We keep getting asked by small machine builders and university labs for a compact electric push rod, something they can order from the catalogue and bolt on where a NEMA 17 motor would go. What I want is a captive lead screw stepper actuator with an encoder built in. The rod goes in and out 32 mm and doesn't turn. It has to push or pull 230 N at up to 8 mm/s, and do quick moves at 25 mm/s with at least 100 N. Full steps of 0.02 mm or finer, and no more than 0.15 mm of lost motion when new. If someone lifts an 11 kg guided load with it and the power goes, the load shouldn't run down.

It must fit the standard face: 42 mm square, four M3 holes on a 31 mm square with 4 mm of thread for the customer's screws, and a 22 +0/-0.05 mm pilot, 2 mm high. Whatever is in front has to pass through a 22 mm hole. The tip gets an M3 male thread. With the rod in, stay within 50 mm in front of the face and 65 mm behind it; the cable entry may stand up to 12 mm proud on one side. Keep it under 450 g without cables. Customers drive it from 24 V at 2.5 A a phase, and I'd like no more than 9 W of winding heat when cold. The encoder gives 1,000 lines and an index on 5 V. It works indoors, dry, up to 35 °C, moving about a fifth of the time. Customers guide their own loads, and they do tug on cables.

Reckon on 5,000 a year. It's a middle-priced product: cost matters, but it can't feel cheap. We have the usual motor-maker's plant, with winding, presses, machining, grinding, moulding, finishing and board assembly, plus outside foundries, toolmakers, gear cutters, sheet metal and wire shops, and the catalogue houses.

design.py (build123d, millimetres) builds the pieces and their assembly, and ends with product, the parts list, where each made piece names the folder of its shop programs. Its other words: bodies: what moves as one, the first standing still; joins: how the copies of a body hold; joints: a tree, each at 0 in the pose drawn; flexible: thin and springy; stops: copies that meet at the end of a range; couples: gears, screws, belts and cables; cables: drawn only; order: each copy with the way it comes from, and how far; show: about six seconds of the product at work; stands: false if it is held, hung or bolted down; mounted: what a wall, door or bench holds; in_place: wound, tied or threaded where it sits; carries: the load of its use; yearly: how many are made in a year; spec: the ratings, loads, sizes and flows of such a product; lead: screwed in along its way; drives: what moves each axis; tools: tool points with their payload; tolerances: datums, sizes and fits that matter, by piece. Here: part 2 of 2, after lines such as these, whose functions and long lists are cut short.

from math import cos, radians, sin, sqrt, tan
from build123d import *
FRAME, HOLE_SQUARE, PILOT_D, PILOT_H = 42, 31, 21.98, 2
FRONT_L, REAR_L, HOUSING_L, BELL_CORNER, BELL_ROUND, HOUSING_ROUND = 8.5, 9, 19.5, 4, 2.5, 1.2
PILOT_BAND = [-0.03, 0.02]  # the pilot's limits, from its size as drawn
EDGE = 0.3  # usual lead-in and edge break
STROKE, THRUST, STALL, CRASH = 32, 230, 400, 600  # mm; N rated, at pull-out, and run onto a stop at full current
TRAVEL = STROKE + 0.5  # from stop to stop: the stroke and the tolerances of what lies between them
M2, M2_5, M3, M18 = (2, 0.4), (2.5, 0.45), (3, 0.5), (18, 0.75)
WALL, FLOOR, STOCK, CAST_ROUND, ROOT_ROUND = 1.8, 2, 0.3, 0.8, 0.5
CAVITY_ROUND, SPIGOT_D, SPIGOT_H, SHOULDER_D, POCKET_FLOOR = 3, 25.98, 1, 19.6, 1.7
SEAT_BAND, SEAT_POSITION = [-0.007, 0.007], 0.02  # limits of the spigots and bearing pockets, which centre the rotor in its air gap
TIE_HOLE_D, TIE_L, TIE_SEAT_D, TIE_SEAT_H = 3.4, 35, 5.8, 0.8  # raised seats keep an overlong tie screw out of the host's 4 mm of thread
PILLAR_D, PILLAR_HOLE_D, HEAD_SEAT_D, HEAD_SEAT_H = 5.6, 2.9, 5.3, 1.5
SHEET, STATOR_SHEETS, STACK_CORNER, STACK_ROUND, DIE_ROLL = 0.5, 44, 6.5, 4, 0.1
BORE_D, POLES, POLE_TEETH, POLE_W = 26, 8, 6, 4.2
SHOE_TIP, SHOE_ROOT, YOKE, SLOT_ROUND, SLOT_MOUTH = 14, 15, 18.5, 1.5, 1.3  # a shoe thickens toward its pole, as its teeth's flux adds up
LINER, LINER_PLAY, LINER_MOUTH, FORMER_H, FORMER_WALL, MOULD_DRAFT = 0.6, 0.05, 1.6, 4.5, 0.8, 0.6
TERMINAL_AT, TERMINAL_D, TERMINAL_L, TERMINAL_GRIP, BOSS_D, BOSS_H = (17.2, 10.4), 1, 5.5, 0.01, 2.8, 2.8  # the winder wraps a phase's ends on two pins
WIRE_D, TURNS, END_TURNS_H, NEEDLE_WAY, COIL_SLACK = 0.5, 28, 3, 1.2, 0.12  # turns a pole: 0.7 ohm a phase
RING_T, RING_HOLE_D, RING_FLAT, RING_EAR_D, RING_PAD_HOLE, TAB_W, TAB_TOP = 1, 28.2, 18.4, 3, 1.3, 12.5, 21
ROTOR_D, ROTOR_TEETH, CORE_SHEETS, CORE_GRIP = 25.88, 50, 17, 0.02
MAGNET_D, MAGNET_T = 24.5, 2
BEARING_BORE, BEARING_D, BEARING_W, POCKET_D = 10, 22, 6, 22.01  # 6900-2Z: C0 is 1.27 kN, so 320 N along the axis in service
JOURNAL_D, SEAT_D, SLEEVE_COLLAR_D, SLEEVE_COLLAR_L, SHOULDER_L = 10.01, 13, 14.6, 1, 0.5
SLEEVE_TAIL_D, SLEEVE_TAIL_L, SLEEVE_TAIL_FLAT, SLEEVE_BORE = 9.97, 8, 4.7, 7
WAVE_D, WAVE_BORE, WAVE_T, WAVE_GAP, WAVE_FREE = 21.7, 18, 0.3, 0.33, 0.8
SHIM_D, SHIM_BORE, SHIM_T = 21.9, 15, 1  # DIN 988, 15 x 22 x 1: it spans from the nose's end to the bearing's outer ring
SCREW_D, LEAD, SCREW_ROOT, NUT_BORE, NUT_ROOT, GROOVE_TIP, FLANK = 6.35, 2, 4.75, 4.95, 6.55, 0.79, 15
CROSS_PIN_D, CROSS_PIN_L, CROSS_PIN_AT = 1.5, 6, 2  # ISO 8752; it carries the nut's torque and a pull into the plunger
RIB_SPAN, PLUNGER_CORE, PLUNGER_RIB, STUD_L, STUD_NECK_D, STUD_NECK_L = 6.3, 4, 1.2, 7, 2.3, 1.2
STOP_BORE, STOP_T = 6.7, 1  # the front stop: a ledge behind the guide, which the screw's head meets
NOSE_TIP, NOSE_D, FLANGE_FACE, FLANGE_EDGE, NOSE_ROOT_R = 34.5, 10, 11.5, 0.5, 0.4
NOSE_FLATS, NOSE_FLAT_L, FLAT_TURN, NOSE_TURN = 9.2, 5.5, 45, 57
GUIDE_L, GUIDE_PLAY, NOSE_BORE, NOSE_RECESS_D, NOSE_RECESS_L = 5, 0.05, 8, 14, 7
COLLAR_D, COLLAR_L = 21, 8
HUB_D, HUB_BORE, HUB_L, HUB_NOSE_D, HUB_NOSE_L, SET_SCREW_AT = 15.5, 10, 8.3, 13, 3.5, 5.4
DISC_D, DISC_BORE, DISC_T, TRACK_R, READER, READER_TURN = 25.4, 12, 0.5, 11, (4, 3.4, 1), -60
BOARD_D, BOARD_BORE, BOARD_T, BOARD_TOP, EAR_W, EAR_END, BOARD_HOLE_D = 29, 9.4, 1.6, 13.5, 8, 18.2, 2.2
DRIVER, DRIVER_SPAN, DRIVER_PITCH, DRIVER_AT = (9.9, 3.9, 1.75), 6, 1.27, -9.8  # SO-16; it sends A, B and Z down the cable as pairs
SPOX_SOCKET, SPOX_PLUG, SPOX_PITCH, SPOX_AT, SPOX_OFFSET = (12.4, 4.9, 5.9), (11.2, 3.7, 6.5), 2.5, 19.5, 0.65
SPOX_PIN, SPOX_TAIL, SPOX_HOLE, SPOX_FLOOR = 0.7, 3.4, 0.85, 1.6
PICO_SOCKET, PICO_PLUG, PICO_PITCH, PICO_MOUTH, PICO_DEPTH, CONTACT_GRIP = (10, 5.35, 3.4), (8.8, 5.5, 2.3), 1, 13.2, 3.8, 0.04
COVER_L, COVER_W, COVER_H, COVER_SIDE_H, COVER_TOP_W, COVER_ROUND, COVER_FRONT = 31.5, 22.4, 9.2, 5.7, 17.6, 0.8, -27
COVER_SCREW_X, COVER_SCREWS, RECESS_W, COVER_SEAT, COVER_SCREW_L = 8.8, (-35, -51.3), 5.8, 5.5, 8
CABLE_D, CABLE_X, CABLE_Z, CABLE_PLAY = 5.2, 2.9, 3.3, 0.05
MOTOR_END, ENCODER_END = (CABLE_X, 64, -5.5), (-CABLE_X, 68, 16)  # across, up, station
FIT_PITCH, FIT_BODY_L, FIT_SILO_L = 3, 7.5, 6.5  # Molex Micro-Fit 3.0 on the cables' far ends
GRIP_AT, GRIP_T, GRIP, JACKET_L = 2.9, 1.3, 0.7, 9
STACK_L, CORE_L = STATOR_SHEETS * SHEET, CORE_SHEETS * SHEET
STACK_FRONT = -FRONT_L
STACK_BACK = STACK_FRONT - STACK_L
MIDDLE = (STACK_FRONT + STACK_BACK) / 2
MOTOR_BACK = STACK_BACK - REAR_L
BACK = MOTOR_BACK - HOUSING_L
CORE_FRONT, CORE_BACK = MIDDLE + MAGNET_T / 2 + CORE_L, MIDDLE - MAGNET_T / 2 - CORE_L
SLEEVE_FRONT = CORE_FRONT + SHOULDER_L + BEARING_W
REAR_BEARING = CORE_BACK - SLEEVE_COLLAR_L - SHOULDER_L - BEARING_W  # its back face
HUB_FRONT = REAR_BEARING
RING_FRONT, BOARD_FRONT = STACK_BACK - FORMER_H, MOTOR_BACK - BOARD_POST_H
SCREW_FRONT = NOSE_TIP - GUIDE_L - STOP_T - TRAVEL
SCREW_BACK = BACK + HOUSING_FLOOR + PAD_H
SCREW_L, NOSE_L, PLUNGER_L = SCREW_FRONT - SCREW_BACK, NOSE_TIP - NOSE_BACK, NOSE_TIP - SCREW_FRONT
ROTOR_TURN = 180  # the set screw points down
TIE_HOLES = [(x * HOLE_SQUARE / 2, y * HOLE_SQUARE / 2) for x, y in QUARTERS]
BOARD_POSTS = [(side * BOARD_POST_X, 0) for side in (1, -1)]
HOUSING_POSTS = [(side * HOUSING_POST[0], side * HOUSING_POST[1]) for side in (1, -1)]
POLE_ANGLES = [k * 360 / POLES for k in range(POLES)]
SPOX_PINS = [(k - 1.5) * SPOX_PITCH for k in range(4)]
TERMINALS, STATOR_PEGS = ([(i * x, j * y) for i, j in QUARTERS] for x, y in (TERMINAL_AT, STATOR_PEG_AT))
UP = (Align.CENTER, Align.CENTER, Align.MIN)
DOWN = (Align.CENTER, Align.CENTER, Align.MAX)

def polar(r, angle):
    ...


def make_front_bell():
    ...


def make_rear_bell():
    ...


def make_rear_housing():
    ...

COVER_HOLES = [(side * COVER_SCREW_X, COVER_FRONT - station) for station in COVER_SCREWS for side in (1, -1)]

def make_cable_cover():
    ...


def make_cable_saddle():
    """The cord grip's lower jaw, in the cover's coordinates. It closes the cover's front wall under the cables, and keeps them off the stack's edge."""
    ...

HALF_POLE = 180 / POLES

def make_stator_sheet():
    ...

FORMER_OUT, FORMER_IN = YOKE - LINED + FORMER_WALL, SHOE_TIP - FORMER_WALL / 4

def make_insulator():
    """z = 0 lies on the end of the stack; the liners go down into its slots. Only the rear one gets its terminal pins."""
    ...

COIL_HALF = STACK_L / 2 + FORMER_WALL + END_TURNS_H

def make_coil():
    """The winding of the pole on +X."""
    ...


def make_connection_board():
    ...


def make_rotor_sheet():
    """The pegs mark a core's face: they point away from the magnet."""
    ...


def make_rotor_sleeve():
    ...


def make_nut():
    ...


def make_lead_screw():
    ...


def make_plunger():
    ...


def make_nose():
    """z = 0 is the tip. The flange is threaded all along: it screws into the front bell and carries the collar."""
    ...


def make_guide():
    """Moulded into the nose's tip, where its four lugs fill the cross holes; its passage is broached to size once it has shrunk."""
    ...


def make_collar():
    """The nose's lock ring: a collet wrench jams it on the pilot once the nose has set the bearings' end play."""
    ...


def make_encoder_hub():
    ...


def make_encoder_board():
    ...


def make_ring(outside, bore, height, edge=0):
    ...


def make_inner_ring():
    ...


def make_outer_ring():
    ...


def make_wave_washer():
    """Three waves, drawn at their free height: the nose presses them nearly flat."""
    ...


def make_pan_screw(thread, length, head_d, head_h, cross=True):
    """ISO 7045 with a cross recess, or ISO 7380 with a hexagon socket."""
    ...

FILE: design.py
def make_set_screw():
    with BuildPart() as screw:
        Cylinder(M2[0] / 2, 3, align=DOWN)
        chamfer(screw.edges().sort_by(Axis.Z)[0], 0.24)
        with BuildSketch():
            RegularPolygon(0.45, 6, major_radius=False)
        extrude(amount=-1.2, mode=Mode.SUBTRACT)
    return screw.part


def make_cross_pin():
    """A slotted spring pin, drawn a little larger than the holes that it springs against."""
    with BuildPart() as pin:
        Cylinder(CROSS_PIN_D / 2 + 0.02, CROSS_PIN_L)
        chamfer(pin.edges().filter_by(GeomType.CIRCLE), 0.2)
        Hole(0.3 * CROSS_PIN_D)
        Box(0.15, CROSS_PIN_D, CROSS_PIN_L, align=(Align.CENTER, Align.MIN, Align.CENTER), mode=Mode.SUBTRACT)
    return pin.part


def make_terminal_pin():
    """Pointed at both ends, to find its boss and the board."""
    with BuildPart() as pin:
        Cylinder(TERMINAL_D / 2, TERMINAL_L, align=UP)
        chamfer(pin.edges().filter_by(GeomType.CIRCLE), EDGE)
    return pin.part


def make_reader():
    with BuildPart() as reader:
        Box(*READER, align=DOWN)
    return reader.part


def make_line_driver():
    """Stands on the board, with eight legs on either side."""
    leg = (DRIVER_SPAN - DRIVER[1]) / 2 + 0.1
    with BuildPart() as driver:
        Box(*DRIVER, align=UP)
        with GridLocations(DRIVER_PITCH, DRIVER_SPAN - leg, 8, 2):
            Box(0.4, leg, DRIVER[2] / 2, align=UP)
    return driver.part


def make_motor_socket():
    """Stands on the board, its row of pins on the X axis; a slot keys the plug."""
    with BuildPart() as socket:
        with Locations((0, -SPOX_OFFSET)):
            Box(*SPOX_SOCKET, align=UP)
        with Locations((0, -SPOX_OFFSET, SPOX_FLOOR)):
            Box(SPOX_PLUG[0] + 0.1, SPOX_PLUG[1] + 0.1, SPOX_PLUG[2], align=UP, mode=Mode.SUBTRACT)
        with Locations((0, -SPOX_OFFSET - SPOX_SOCKET[1] / 2, SPOX_FLOOR)):
            Box(SPOX_PITCH + 0.1, SPOX_PLUG[1], SPOX_PLUG[2], align=UP, mode=Mode.SUBTRACT)
        with Locations(*[(x, 0, -SPOX_TAIL) for x in SPOX_PINS]):
            Cylinder(SPOX_PIN / 2, SPOX_TAIL + SPOX_SOCKET[2] - 0.5, align=UP)
    return socket.part


def make_motor_plug():
    with BuildPart() as plug:
        with Locations((0, -SPOX_OFFSET)):
            Box(*SPOX_PLUG, align=UP)
        with Locations((0, -SPOX_OFFSET - SPOX_SOCKET[1] / 4)):
            Box(SPOX_PITCH, SPOX_SOCKET[1] / 2, SPOX_PLUG[2], align=UP)
        with Locations(*[(x, 0) for x in SPOX_PINS]):
            Cylinder((SPOX_PIN - CONTACT_GRIP) / 2, SPOX_SOCKET[2] - SPOX_FLOOR, align=UP, mode=Mode.SUBTRACT)
    return plug.part


def make_encoder_socket():
    """Lies on the board with its mouth at y = 0, facing +Y; a slot keys the plug."""
    with BuildPart() as socket:
        Box(*PICO_SOCKET, align=(Align.CENTER, Align.MAX, Align.MIN))
        with Locations((0, 0, PICO_SOCKET[2] / 2)):
            Box(PICO_PLUG[0] - CONTACT_GRIP, PICO_DEPTH, PICO_PLUG[2] - CONTACT_GRIP, align=(Align.CENTER, Align.MAX, Align.CENTER), mode=Mode.SUBTRACT)
            Box(PICO_PITCH + 0.1, PICO_DEPTH, PICO_SOCKET[2], align=(Align.CENTER, Align.MAX, Align.MIN), mode=Mode.SUBTRACT)
    return socket.part


def make_encoder_plug():
    with BuildPart() as plug:
        Box(*PICO_PLUG, align=(Align.CENTER, Align.MIN, Align.CENTER))
        Box(PICO_PITCH, PICO_PLUG[1], PICO_SOCKET[2] / 2, align=(Align.CENTER, Align.MIN, Align.MIN))
    return plug.part


def make_host_plug(columns):
    """Two rows of keyed silos and a latch; the cable comes in at z = 0."""
    with BuildPart() as plug:
        Box(columns * FIT_PITCH + 0.85, 2 * FIT_PITCH + 2.3, FIT_BODY_L, align=UP)
        with BuildSketch(Plane.XY.offset(FIT_BODY_L)) as silos:
            with GridLocations(FIT_PITCH, FIT_PITCH, columns, 2):
                Rectangle(2.4, 2.4)
            chamfer(silos.vertices().group_by(Axis.Y)[0], 0.6)
            with GridLocations(FIT_PITCH, FIT_PITCH, columns, 2):
                Rectangle(1.1, 1.1, mode=Mode.SUBTRACT)
        extrude(amount=FIT_SILO_L)
        with BuildSketch(Plane.YZ):
            Polygon((4, 4), (5.4, 4), (5.4, 1), (6.4, 1), (6.4, 13), (5.4, 13), (4.6, 12), (4.6, 11), (5.4, 11), (5.4, 5.5), (4, 5.5), align=None)
        extrude(amount=FIT_PITCH / 2, both=True)
    return plug.part


# ---------------------------------------------------------------- assembly

def at(station, turn=0, over=False):
    """On the centre line, turned about it; over: facing the back."""
    return Location((0, -station, FRAME / 2), (90, 0, 0)) * Rot(0, 0, turn) * Rot(0, 180 * over, 0)


def spot(x, y, station):
    """A point given across, up from the centre line, and along it."""
    return [x, -station, FRAME / 2 + y]


if __name__ == "__main__":
    stator_sheet, rotor_sheet, insulator, coil = make_stator_sheet(), make_rotor_sheet(), make_insulator(), make_coil()
    inner_ring, outer_ring, terminal_pin = make_inner_ring(), make_outer_ring(), make_terminal_pin()
    tie_screw, housing_screw = make_pan_screw(M3, TIE_L, 5.6, 2.4), make_pan_screw(M2_5, 16, 4.7, 1.4, cross=False)
    cover_screw, board_screw = make_pan_screw(M2, COVER_SCREW_L, 4, 1.6), make_pan_screw(M2, 6, 4, 1.6)
    ring, board, cover = at(RING_FRONT, over=True), at(BOARD_FRONT, over=True), Pos(spot(0, FRAME / 2, COVER_FRONT))
    assembly = Compound(children=[
        at(0) * make_front_bell(),  # Front bell-1
        *[at(STACK_FRONT - (k + 1) * SHEET) * stator_sheet for k in range(STATOR_SHEETS)],  # Stator sheet
        at(STACK_FRONT) * insulator,  # Insulator-1
        at(STACK_BACK, over=True) * insulator,  # Insulator-2
        *[at(STACK_BACK - FORMER_WALL - TERMINAL_L) * Pos(x, y) * terminal_pin for x, y in TERMINALS],  # Terminal pin
        *[at(MIDDLE, pole) * coil for pole in POLE_ANGLES],  # Coil
        ring * make_connection_board(),  # Connection board-1
        ring * Pos(0, SPOX_AT, RING_T) * make_motor_socket(),  # Motor socket-1
        ring * Pos(0, SPOX_AT, RING_T + SPOX_FLOOR) * make_motor_plug(),  # Motor plug-1
        at(STACK_BACK) * make_rear_bell(),  # Rear bell-1
        *[at(MOTOR_BACK - TIE_SEAT_H, over=True) * Pos(x, y) * tie_screw for x, y in TIE_HOLES],  # Tie screw
        at(SLEEVE_FRONT, ROTOR_TURN) * make_rotor_sleeve(),  # Rotor sleeve-1
        at(SLEEVE_FRONT, ROTOR_TURN) * make_nut(),  # Nut-1
        *[at(CORE_BACK + (k + 1) * SHEET, ROTOR_TURN, over=True) * rotor_sheet for k in range(CORE_SHEETS)],  # Rotor sheet
        at(MIDDLE - MAGNET_T / 2) * make_ring(MAGNET_D, SEAT_D + 0.1, MAGNET_T),  # Magnet-1
        *[at(CORE_FRONT - CORE_L + k * SHEET, ROTOR_TURN) * rotor_sheet for k in range(CORE_SHEETS)],  # Rotor sheet
        *[at(station) * inner_ring for station in (SLEEVE_FRONT - BEARING_W, REAR_BEARING)],  # Bearing inner ring
        *[at(station) * outer_ring for station in (SLEEVE_FRONT - BEARING_W, REAR_BEARING)],  # Bearing outer ring
        at(SLEEVE_FRONT + WAVE_GAP / 2) * make_wave_washer(),  # Wave washer-1
        at(SLEEVE_FRONT + WAVE_GAP) * make_ring(SHIM_D, SHIM_BORE, SHIM_T),  # Shim ring-1
        at(SCREW_FRONT, ROTOR_TURN) * make_lead_screw(),  # Lead screw-1
        at(SCREW_FRONT - CROSS_PIN_AT, NOSE_TURN) * Rot(0, 90, 0) * make_cross_pin(),  # Cross pin-1
        at(NOSE_TIP, NOSE_TURN) * make_plunger(),  # Plunger-1
        at(NOSE_TIP, NOSE_TURN) * make_nose(),  # Nose-1
        at(NOSE_TIP, NOSE_TURN) * make_guide(),  # Guide-1
        at(PILOT_H) * make_collar(),  # Collar-1
        at(HUB_FRONT, ROTOR_TURN) * make_encoder_hub(),  # Encoder hub-1
        at(HUB_FRONT - SET_SCREW_AT, ROTOR_TURN) * Location((0, SLEEVE_TAIL_FLAT + 3, 0), (-90, 0, 0)) * make_set_screw(),  # Set screw-1
        at(HUB_FRONT - HUB_L - DISC_T) * make_ring(DISC_D, DISC_BORE, DISC_T),  # Code disc-1
        board * make_encoder_board(),  # Encoder board-1
        board * Rot(0, 0, READER_TURN) * Pos(0, -TRACK_R) * make_reader(),  # Encoder reader-1
        board * Pos(0, DRIVER_AT, BOARD_T) * make_line_driver(),  # Line driver-1
        board * Pos(0, PICO_MOUTH, BOARD_T) * make_encoder_socket(),  # Encoder socket-1
        board * Pos(0, PICO_MOUTH - PICO_DEPTH, BOARD_T + PICO_SOCKET[2] / 2) * make_encoder_plug(),  # Encoder plug-1
        *[board * Pos(x, y, BOARD_T) * board_screw for x, y in BOARD_POSTS],  # Board screw
        at(MOTOR_BACK) * make_rear_housing(),  # Rear housing-1
        *[at(BACK + HEAD_SEAT_H) * Location((x, y, 0), (0, 180, 0)) * housing_screw for x, y in HOUSING_POSTS],  # Housing screw
        cover * make_cable_saddle(),  # Cable saddle-1
        cover * make_cable_cover(),  # Cable cover-1
        *[cover * Pos(x, y, COVER_SEAT) * cover_screw for x, y in COVER_HOLES],  # Cover screw
        Pos(spot(*MOTOR_END)) * make_host_plug(2),  # Driver plug-1
        Pos(spot(*ENCODER_END)) * make_host_plug(4),  # Counter plug-1
    ])


def copies(name, count, first=1):
    return [f"{name}-{k}" for k in range(first, first + count)]


def thread(size, male, start, end):
    return {"male": male, "d": size[0], "pitch": size[1], "from": list(start), "to": list(end)}


def put(names, way, travel):
    return {"put": names if isinstance(names, list) else [names], "from": way, "travel": travel}


def stacked(name, sheets, way):
    """A stack as it leaves the die: each sheet is pressed onto the one before as it is blanked."""
    return {"group": name, "steps": [{"put": sheets[:1]}, *[put(sheet, way, 5) for sheet in sheets[1:]]]}


def limits(d, z, size, **more):
    """Of a round face on the piece's centre line."""
    return {"at": [0, 0, z], "d": d, "size": size, **more}


def bell_seats(face, way):
    """A bell lies on the stack at z = face; its spigot stands that way along Z, and runs true to its bearing's pocket."""
    return [limits(POCKET_D, face - way * BEARING_W / 2, SEAT_BAND), limits(SPIGOT_D, face + way * SPIGOT_H / 2, SEAT_BAND, position=SEAT_POSITION)]


FRONT, REAR, ABOVE, BELOW = [0, -1, 0], [0, 1, 0], [0, 0, 1], [0, 0, -1]
STATOR_STACK, ROTOR_STACK, COILS = copies("Stator sheet", STATOR_SHEETS), copies("Rotor sheet", 2 * CORE_SHEETS), copies("Coil", POLES)
REAR_CORE, FRONT_CORE, TERMINAL_PINS = ROTOR_STACK[:CORE_SHEETS], ROTOR_STACK[CORE_SHEETS:], copies("Terminal pin", len(TERMINALS))
GREASE = "synthetic PTFE grease, -40 to 150 C; friction 0.08 to 0.15"
STUD_TIP = spot(0, 0, NOSE_TIP + STUD_L)
CABLE_Y, JACKET_END = FRAME / 2 + CABLE_Z, COVER_FRONT - JACKET_L
PIN_WAY = [cos(radians(NOSE_TURN)), 0, sin(radians(NOSE_TURN))]


def run(*points):
    return [["frame", spot(*point), list(way)] for point, way in points]


MOTOR_CABLE = run(((CABLE_X, CABLE_Y, JACKET_END), FRONT), ((CABLE_X, CABLE_Y, COVER_FRONT + 0.5), FRONT),
                  ((CABLE_X, 32, -12.5), (0, -1, 1.1)), ((CABLE_X, 49, -5.5), (0, -0.08, 1)), (MOTOR_END, ABOVE))
ENCODER_CABLE = run(((-CABLE_X, CABLE_Y, JACKET_END), FRONT), ((-CABLE_X, CABLE_Y, COVER_FRONT + 0.5), FRONT),
                    ((-CABLE_X, 28, -8.5), (0, -1, 0.42)), ((-CABLE_X, 40.5, 7), (0, -1, 1.25)), ((-CABLE_X, 58, 15.2), (0, -0.18, 1)),
                    (ENCODER_END, ABOVE))


def motor_core(k):
    """One of the motor cable's four cores: out of the jacket, over the plug, and round into its back."""
    x, plug, bend = -SPOX_PINS[k], RING_FRONT - RING_T - SPOX_FLOOR - SPOX_PLUG[2], 4
    dx, dy = ((0.75, 0.75), (0.75, -0.75), (-0.75, -0.75), (-0.75, 0.75))[k]
    return run(((CABLE_X + dx, CABLE_Y + dy, JACKET_END), REAR), ((CABLE_X + 0.55 * x - 0.3, SPOX_AT + 2 * bend, plug), REAR),
               ((CABLE_X / 2 + 0.78 * x, SPOX_AT + bend, plug - bend), BELOW), ((x, SPOX_AT, plug), FRONT))


def encoder_core(k):
    """One of the encoder cable's eight cores: out of the jacket, behind the motor's cores, and down into the plug."""
    x, plug, behind = (k - 3.5) * PICO_PITCH, PICO_MOUTH - PICO_DEPTH + PICO_PLUG[1], BOARD_FRONT - BOARD_T - PICO_SOCKET[2] / 2
    dx, dy = (k // 2 - 1.5) * 0.85, (k % 2 - 0.5) * 0.85
    return run(((dx - CABLE_X, CABLE_Y + dy, JACKET_END), REAR), ((dx - CABLE_X, CABLE_Y + dy, behind + 5), REAR),
               ((x * 0.85 - 1, FRAME / 2 - 1.5, behind), BELOW), ((x, plug, behind), BELOW))


def over_coils(r, angle, station, sense):
    """A point of the winding wire, which runs round the stator in that sense."""
    x, z = polar(sense, angle + 90)
    return (*polar(r, angle), station), (x, 0, z)


def coil_link(pole, r):
    """The wire from a coil to the next of its phase, over the front end of the one between."""
    top = MIDDLE + COIL_HALF
    return run(*[over_coils(r, pole + k * HALF_POLE, top + lift, 1) for k, lift in enumerate((0, 2 * WIRE_D, 2 * WIRE_D, 2 * WIRE_D, 0))])


def coil_end(poles, corner, sense):
    """A phase's end: from the back of the first of these coils, over the others, to the terminal pin in that corner."""
    (x, y), r, top = TERMINALS[corner], FORMER_IN + FORMER_WALL + 2 * WIRE_D, MIDDLE - COIL_HALF
    way = [over_coils(r, pole, top - bool(k) * WIRE_D * 0.7, sense) for k, pole in enumerate(poles)]
    return run(*way, ((x, y, top), (x - way[-1][0][0], 0, y - way[-1][0][1])))


# Phase A has the poles at 90, 180, 270 and 0 degrees and the right-hand pins; phase B those between, and the left-hand pins
WINDING = [*[coil_link(pole, YOKE - 3) for pole in (90, 180, 270)], coil_end((90, 65, 50), 0, -1), coil_end((0, -12), 3, -1),
           *[coil_link(pole, YOKE - 1.5) for pole in (225, 315, 45)], coil_end((130,), 1, 1), coil_end((230,), 2, -1)]


product = {
    "name": "Captive linear stepper actuator, NEMA 17, 32 mm stroke, with encoder",
    "yearly": 5000,
    "pieces": {
        "Front bell": {"folder": "front_bell", "material": "aluminium A380", "finish": "aluminium",
                       "threads": [thread(M18, False, (0, 0, PILOT_H), (0, 0, -POCKET_FLOOR)), *[thread(M3, False, (x, y, 0), (x, y, -FRONT_L)) for x, y in TIE_HOLES]]},
        "Rear bell": {"folder": "rear_bell", "material": "aluminium A380", "finish": "black paint"},
        "Rear housing": {"folder": "rear_housing", "material": "aluminium A380", "finish": "black paint"},
        "Cable cover": {"folder": "cable_cover", "material": "PC-ABS", "finish": "black plastic"},
        "Cable saddle": {"folder": "cable_saddle", "material": "PA6-GF30", "finish": "black plastic"},
        # the stack is honed and painted as one, on its outside only
        "Stator sheet": {"folder": "stator_sheet", "material": "electrical steel M400-50A", "finish": "black paint"},
        "Insulator": {"folder": "insulator", "material": "PA6 V0", "finish": "white plastic", "grade": "heat-stabilised PA66 V0, class B (130 C)"},
        "Connection board": {"folder": "connection_board", "material": "FR4", "finish": "green plastic"},
        "Rotor sheet": {"folder": "rotor_sheet", "material": "electrical steel M400-50A", "finish": "steel"},
        "Rotor sleeve": {"folder": "rotor_sleeve", "material": "brass C360", "finish": "brass"},
        "Nut": {"folder": "nut", "material": "PPS-GF40", "finish": "#55565a plastic", "grade": "PPS bearing compound, 30 % carbon fibre and 15 % PTFE", "lubricant": GREASE},
        "Lead screw": {"folder": "lead_screw", "material": "stainless steel 303", "finish": "stainless steel", "lubricant": GREASE},
        "Plunger": {"folder": "plunger", "material": "brass C360", "finish": "brass",
                    "threads": [thread(M3, True, (0, 0, STUD_L), (0, 0, STUD_NECK_L))]},
        "Nose": {"folder": "nose", "material": "aluminium 6061-T6", "finish": "black anodised",
                 "threads": [thread(M18, True, (0, 0, FLANGE_FACE - NOSE_TIP), (0, 0, -NOSE_L))]},
        "Guide": {"folder": "guide", "material": "acetal (POM)", "finish": "#55565a plastic", "lubricant": GREASE},
        "Collar": {"folder": "collar", "material": "aluminium 6061-T6", "finish": "black anodised",
                   "threads": [thread(M18, False, (0, 0, 0), (0, 0, COLLAR_L))]},
        "Encoder hub": {"folder": "encoder_hub", "material": "aluminium 6061-T6", "finish": "aluminium"},
        "Encoder board": {"folder": "encoder_board", "material": "FR4", "finish": "green plastic"},
        # only the wire is bought: it is wound on the poles
        "Coil": {"bought": f"enamelled copper winding wire {WIRE_D} mm, class F, {TURNS} turns", "material": "copper", "finish": "copper", "grams": 3.4},
        "Terminal pin": {"bought": "tinned bobbin pin 1 x 5.5, with a knurled foot", "material": "phosphor bronze", "finish": "steel", "grams": 0.04},
        "Magnet": {"bought": "NdFeB ring magnet 24.5 x 13.1 x 2, N35SH, axial", "material": "steel", "finish": "nickel", "grams": 5},
        "Bearing inner ring": {"bought": "BEARING 6900"},
        "Bearing outer ring": {"bought": "BEARING 6900"},
        "Wave washer": {"bought": "wave spring washer 18 x 21.7 x 0.3, for 6900 bearings", "material": "spring steel", "finish": "blackened steel", "grams": 0.27, "flexible": True},
        "Shim ring": {"bought": "shim ring 15 x 22 x 1, DIN 988", "material": "spring steel", "finish": "steel", "grams": 1.6},
        "Cross pin": {"bought": "slotted spring pin 1.5 x 6, ISO 8752", "material": "spring steel", "finish": "blackened steel", "grams": 0.05},
        "Code disc": {"bought": "reflective code disc 25.4 x 12 x 0.5, 1000 lines and index", "material": "aluminium", "finish": "chrome", "grams": 0.5},
        "Encoder reader": {"bought": "reflective optical encoder sensor, A B Z, 5 V 30 mA", "material": "PC", "finish": "black plastic", "grams": 0.05},
        "Line driver": {"bought": "quad RS-422 line driver, 5 V, SO-16, -40 to 125 C", "material": "PC", "finish": "black plastic", "grams": 0.15},
        "Motor socket": {"bought": "Molex Mini-SPOX 5267-04A header socket, 4 poles, 3 A, 105 C", "material": "PA6", "finish": "white plastic", "grams": 0.3},
        "Motor plug": {"bought": "Molex Mini-SPOX 5264-04 plug, 4 poles, 3 A, 105 C", "material": "PA6", "finish": "white plastic", "grams": 0.3},
        "Encoder socket": {"bought": "Molex Pico-Clasp 202396-0807 socket, 8 poles, 1 A, 105 C", "material": "PA6", "finish": "white plastic", "grams": 0.15},
        "Encoder plug": {"bought": "Molex Pico-Clasp 501330-0800 plug, 8 poles, 1 A, 105 C", "material": "PA6", "finish": "white plastic", "grams": 0.1},
        "Driver plug": {"bought": "Molex Micro-Fit 43025-0400 plug, 4 poles, 5 A", "material": "PA6", "finish": "black plastic", "grams": 0.7},
        "Counter plug": {"bought": "Molex Micro-Fit 43025-0800 plug, 8 poles, 5 A", "material": "PA6", "finish": "black plastic", "grams": 1.3},
        "Tie screw": {"bought": "ISO7045 M3x35"},
        "Housing screw": {"bought": "ISO7380 M2.5x16"},
        "Cover screw": {"bought": "ISO7045 M2x8", "finish": "chrome"},
        "Board screw": {"bought": "ISO7045 M2x6"},
        "Set screw": {"bought": "ISO4026 M2x3"},
    },
    # the stator's bore is honed, and the rotor is ground on its journals, true to them within 0.01
    "tolerances": {"Front bell": {"datums": [[0, (WALL - FRAME) / 2, -FRONT_L], [POCKET_D / 2, 0, -FRONT_L / 2], [*TIE_HOLES[0], -FRONT_L / 2]],
                                  "features": [*bell_seats(-FRONT_L, -1), limits(PILOT_D, PILOT_H / 2, PILOT_BAND)]},
                   "Rear bell": {"features": bell_seats(0, 1)},
                   "Stator sheet": {"features": [limits(BORE_D, SHEET / 2, "H7")]},
                   "Rotor sheet": {"features": [limits(ROTOR_D, SHEET / 2, "h7")]}},
    "bodies": {
        "frame": ["Front bell-1"],
        "rotor": ["Rotor sleeve-1", "Nut-1", *ROTOR_STACK, "Magnet-1", *copies("Bearing inner ring", 2), "Encoder hub-1", "Set screw-1", "Code disc-1"],
        "rod": ["Lead screw-1", "Cross pin-1", "Plunger-1"],
    },
    "joins": [
        *[[a, b, "press"] for stack in (STATOR_STACK, REAR_CORE, FRONT_CORE) for a, b in zip(stack, stack[1:])],  # peg in pit
        *[[name, "Rotor sleeve-1", how] for name in ROTOR_STACK for how in ("press", "glue")],  # retaining compound for 150 C, cured before the teeth are ground
        ["Magnet-1", "Rotor sleeve-1", "glue"],
        *[[name, insulator, "linked"] for name in COILS for insulator in copies("Insulator", 2)],
        *[[name, "Insulator-2", "press"] for name in TERMINAL_PINS],
        *[[name, "Connection board-1", "solder"] for name in [*TERMINAL_PINS, "Motor socket-1"]],
        *[[name, "Rotor sleeve-1", "press"] for name in copies("Bearing inner ring", 2)],
        ["Nut-1", "Rotor sleeve-1", "overmould"], ["Guide-1", "Nose-1", "overmould"],
        ["Code disc-1", "Encoder hub-1", "glue"],
        ["Cross pin-1", "Lead screw-1", "press"], ["Cross pin-1", "Plunger-1", "press"],
        ["Plunger-1", "Lead screw-1", "glue"],  # retaining compound
        ["Set screw-1", "Encoder hub-1", "glue"], *[[name, "Front bell-1", "glue"] for name in copies("Tie screw", 4)],  # thread locker
        ["Nose-1", "Front bell-1", "glue"], ["Collar-1", "Nose-1", "glue"],  # thread locker too: the guide's torque reverses with the load
        ["Connection board-1", "Insulator-2", "glue"],  # so that pulling the plug doesn't strain the pins
        ["Encoder reader-1", "Encoder board-1", "solder"], ["Encoder socket-1", "Encoder board-1", "solder"],
        ["Line driver-1", "Encoder board-1", "solder"],
        ["Motor plug-1", "Motor socket-1", "press"], ["Encoder plug-1", "Encoder socket-1", "press"],  # pushed in and pulled out by hand
    ],
    "joints": [
        {"name": "stroke", "type": "slide", "on": "frame", "moves": "rod", "at": spot(0, 0, NOSE_TIP - GUIDE_L / 2), "axis": FRONT, "range": [0, TRAVEL]},
        {"name": "rotor", "type": "hinge", "on": "frame", "moves": "rotor", "at": spot(0, 0, MIDDLE), "axis": REAR},
    ],
    "couples": [{"follows": "rotor", "drive": "stroke", "ratio": 360 / LEAD, "between": ["Nut-1", "Lead screw-1"]}],
    "stops": [{"joint": "stroke", "at": 0, "between": ["Lead screw-1", "Rear housing-1"]},
              {"joint": "stroke", "at": TRAVEL, "between": ["Lead screw-1", "Nose-1"]}],
    "drives": [{"joint": "stroke", "by": ["Stator sheet-22", "Rotor sheet-17"], "rated": THRUST, "peak": STALL, "speed": 25, "brake": False}],
    # lifted along the rod with half of the thrust in hand; where the rod lies level, the host's own guide bears this weight
    "tools": [{"on": "Plunger-1", "at": STUD_TIP, "payload_kg": 11}],
    # Motor rail: the host's bipolar chopper on 24 V, 2.5 A a phase. The right-hand cable (4 x AWG 22, 105 C) and the 3 A motor plug bring
    #   A+ A- B+ B- to the connection board, and its four pins to the two phases, each of four coils in series: 0.7 ohm, 1.75 V.
    # Encoder rail: 5 V, 0.15 A from the host. The left-hand cable (8 x AWG 28) and the encoder plug bring 5 V and ground to the
    #   encoder board, and take A, B and Z back as RS-422 pairs to the host's counter.
    # With both phases full on, the coils lose 8.8 W cold and 11 W hot, which leaves by the stack and the mounting face. On a metal bracket (3 K/W) in 40 C air
    #   the case reaches 75 C and the winding 90 C. The driver halves the current at rest.
    # There is no brake, fan or limit switch: without current, the screw's friction and the motor's detent torque hold a payload at rest, but may not stop one on its way down.
    #   The host fuses both rails, and its stop button cuts the 24 V.
    "cables": [
        {"d": CABLE_D, "finish": "black rubber", "through": MOTOR_CABLE},
        {"d": CABLE_D, "finish": "black rubber", "through": ENCODER_CABLE},
        *[{"d": 1.3, "finish": f"{colour} plastic", "through": motor_core(k)} for k, colour in enumerate(("black", "green", "red", "blue"))],
        *[{"d": 0.8, "finish": f"{colour} plastic", "through": encoder_core(k)}
          for k, colour in enumerate(("red", "black", "blue", "grey", "green", "white", "yellow", "orange"))],
        *[{"d": WIRE_D, "finish": "copper", "through": wire} for wire in WINDING],
    ],

    "order": [
        stacked("stack", STATOR_STACK, REAR), stacked("rear core", REAR_CORE, FRONT), stacked("front core", FRONT_CORE, FRONT),
        {"group": "pinned insulator", "steps": [{"put": ["Insulator-2"]}, put(TERMINAL_PINS, REAR, 4)]},
        {"group": "connector", "steps": [{"put": ["Connection board-1"]}, put("Motor socket-1", REAR, 8)]},
        {"group": "stator", "steps": [
            {"put": ["@stack"]}, put("Insulator-1", FRONT, 15), put("@pinned insulator", REAR, 15),
            {"put": COILS, "in_place": "wound"},  # the winder wraps the four ends on the pins, which are then dip-soldered
            put("@connector", REAR, 8)]},
        {"group": "rotor", "steps": [
            {"put": ["Rotor sleeve-1"]}, put("Nut-1", FRONT, 25),  # moulded in place
            put("@rear core", FRONT, 30), put("Magnet-1", FRONT, 30), put("@front core", FRONT, 30),
            put(["Bearing inner ring-1", "Bearing outer ring-1"], FRONT, 8), put(["Bearing inner ring-2", "Bearing outer ring-2"], REAR, 18)]},
        {"group": "nose", "steps": [{"put": ["Nose-1"]}, put("Guide-1", FRONT, 10)]},  # moulded in place
        {"group": "rod", "steps": [{"put": ["Plunger-1"]}, put("Lead screw-1", REAR, 8), put("Cross pin-1", PIN_WAY, 8), put("@nose", FRONT, 48)]},
        {"group": "hub", "steps": [{"put": ["Encoder hub-1"]}, put("Code disc-1", REAR, 5)]},
        {"group": "encoder", "steps": [{"put": ["Encoder board-1"]}, put("Encoder reader-1", FRONT, 5), put("Encoder socket-1", REAR, 5), put("Line driver-1", REAR, 5)]},
        {"put": ["Front bell-1"]},
        put("Shim ring-1", REAR, 10), put("Wave washer-1", REAR, 10), put("@stator", REAR, 12), put("@rotor", REAR, 45), put("Rear bell-1", REAR, 20), put(copies("Tie screw", 4), REAR, 45),
        {**put("@rod", FRONT, 62), "lead": LEAD, "at": spot(0, 0, 0)}, put("Collar-1", FRONT, 42),
        put("@hub", REAR, 24), put("Set screw-1", BELOW, 18), put("@encoder", REAR, 12), put(copies("Board screw", 2), REAR, 10),
        put("Cable saddle-1", ABOVE, 6), put("Motor plug-1", REAR, 8), put("Encoder plug-1", ABOVE, 8),  # the jackets are laid in the saddle's seats
        put("Rear housing-1", REAR, 20), put(copies("Housing screw", 2), REAR, 20),
        put("Cable cover-1", ABOVE, 12), put(copies("Cover screw", 4), ABOVE, 14),
        put(["Driver plug-1", "Counter plug-1"], ABOVE, 10),  # crimped on the cables' far ends
    ],
    "show": [{"move": {"stroke": STROKE}, "seconds": 2}, {"move": {"stroke": 10}, "seconds": 1.4},
             {"move": {"stroke": 22}, "seconds": 1}, {"move": {"stroke": 0}, "seconds": 1.6}],
    # the loads are the rated thrust on the rod, and a run onto either stop
    "spec": {"grams": 350, "size": [FRAME, NOSE_TIP + STUD_L - BACK, None], "volts": 24, "watts": 9, "mates": [["Front bell-1", "NEMA 17"], ["Plunger-1", "M3"]],
             "loads": [{"joint": "stroke", "newtons": THRUST}, *[{"on": "Plunger-1", "newtons": THRUST, "way": way, "at": STUD_TIP} for way in (FRONT, REAR)],
                       {"on": "Rear housing-1", "newtons": CRASH, "way": REAR, "at": spot(0, 0, SCREW_BACK)},
                       {"on": "Nose-1", "newtons": CRASH, "way": FRONT, "at": spot(0, 0, NOSE_TIP - GUIDE_L - STOP_T)}],
             "work": [{"drive": "rotor", "by": "motor", "out": "stroke", "travel": STROKE, "newtons": THRUST, "rated": 300}]},
    "carries": [{"on": ["Plunger-1"], "newtons": THRUST, "way": REAR}],
    "stands": False, "mounted": ["Front bell-1"],
}
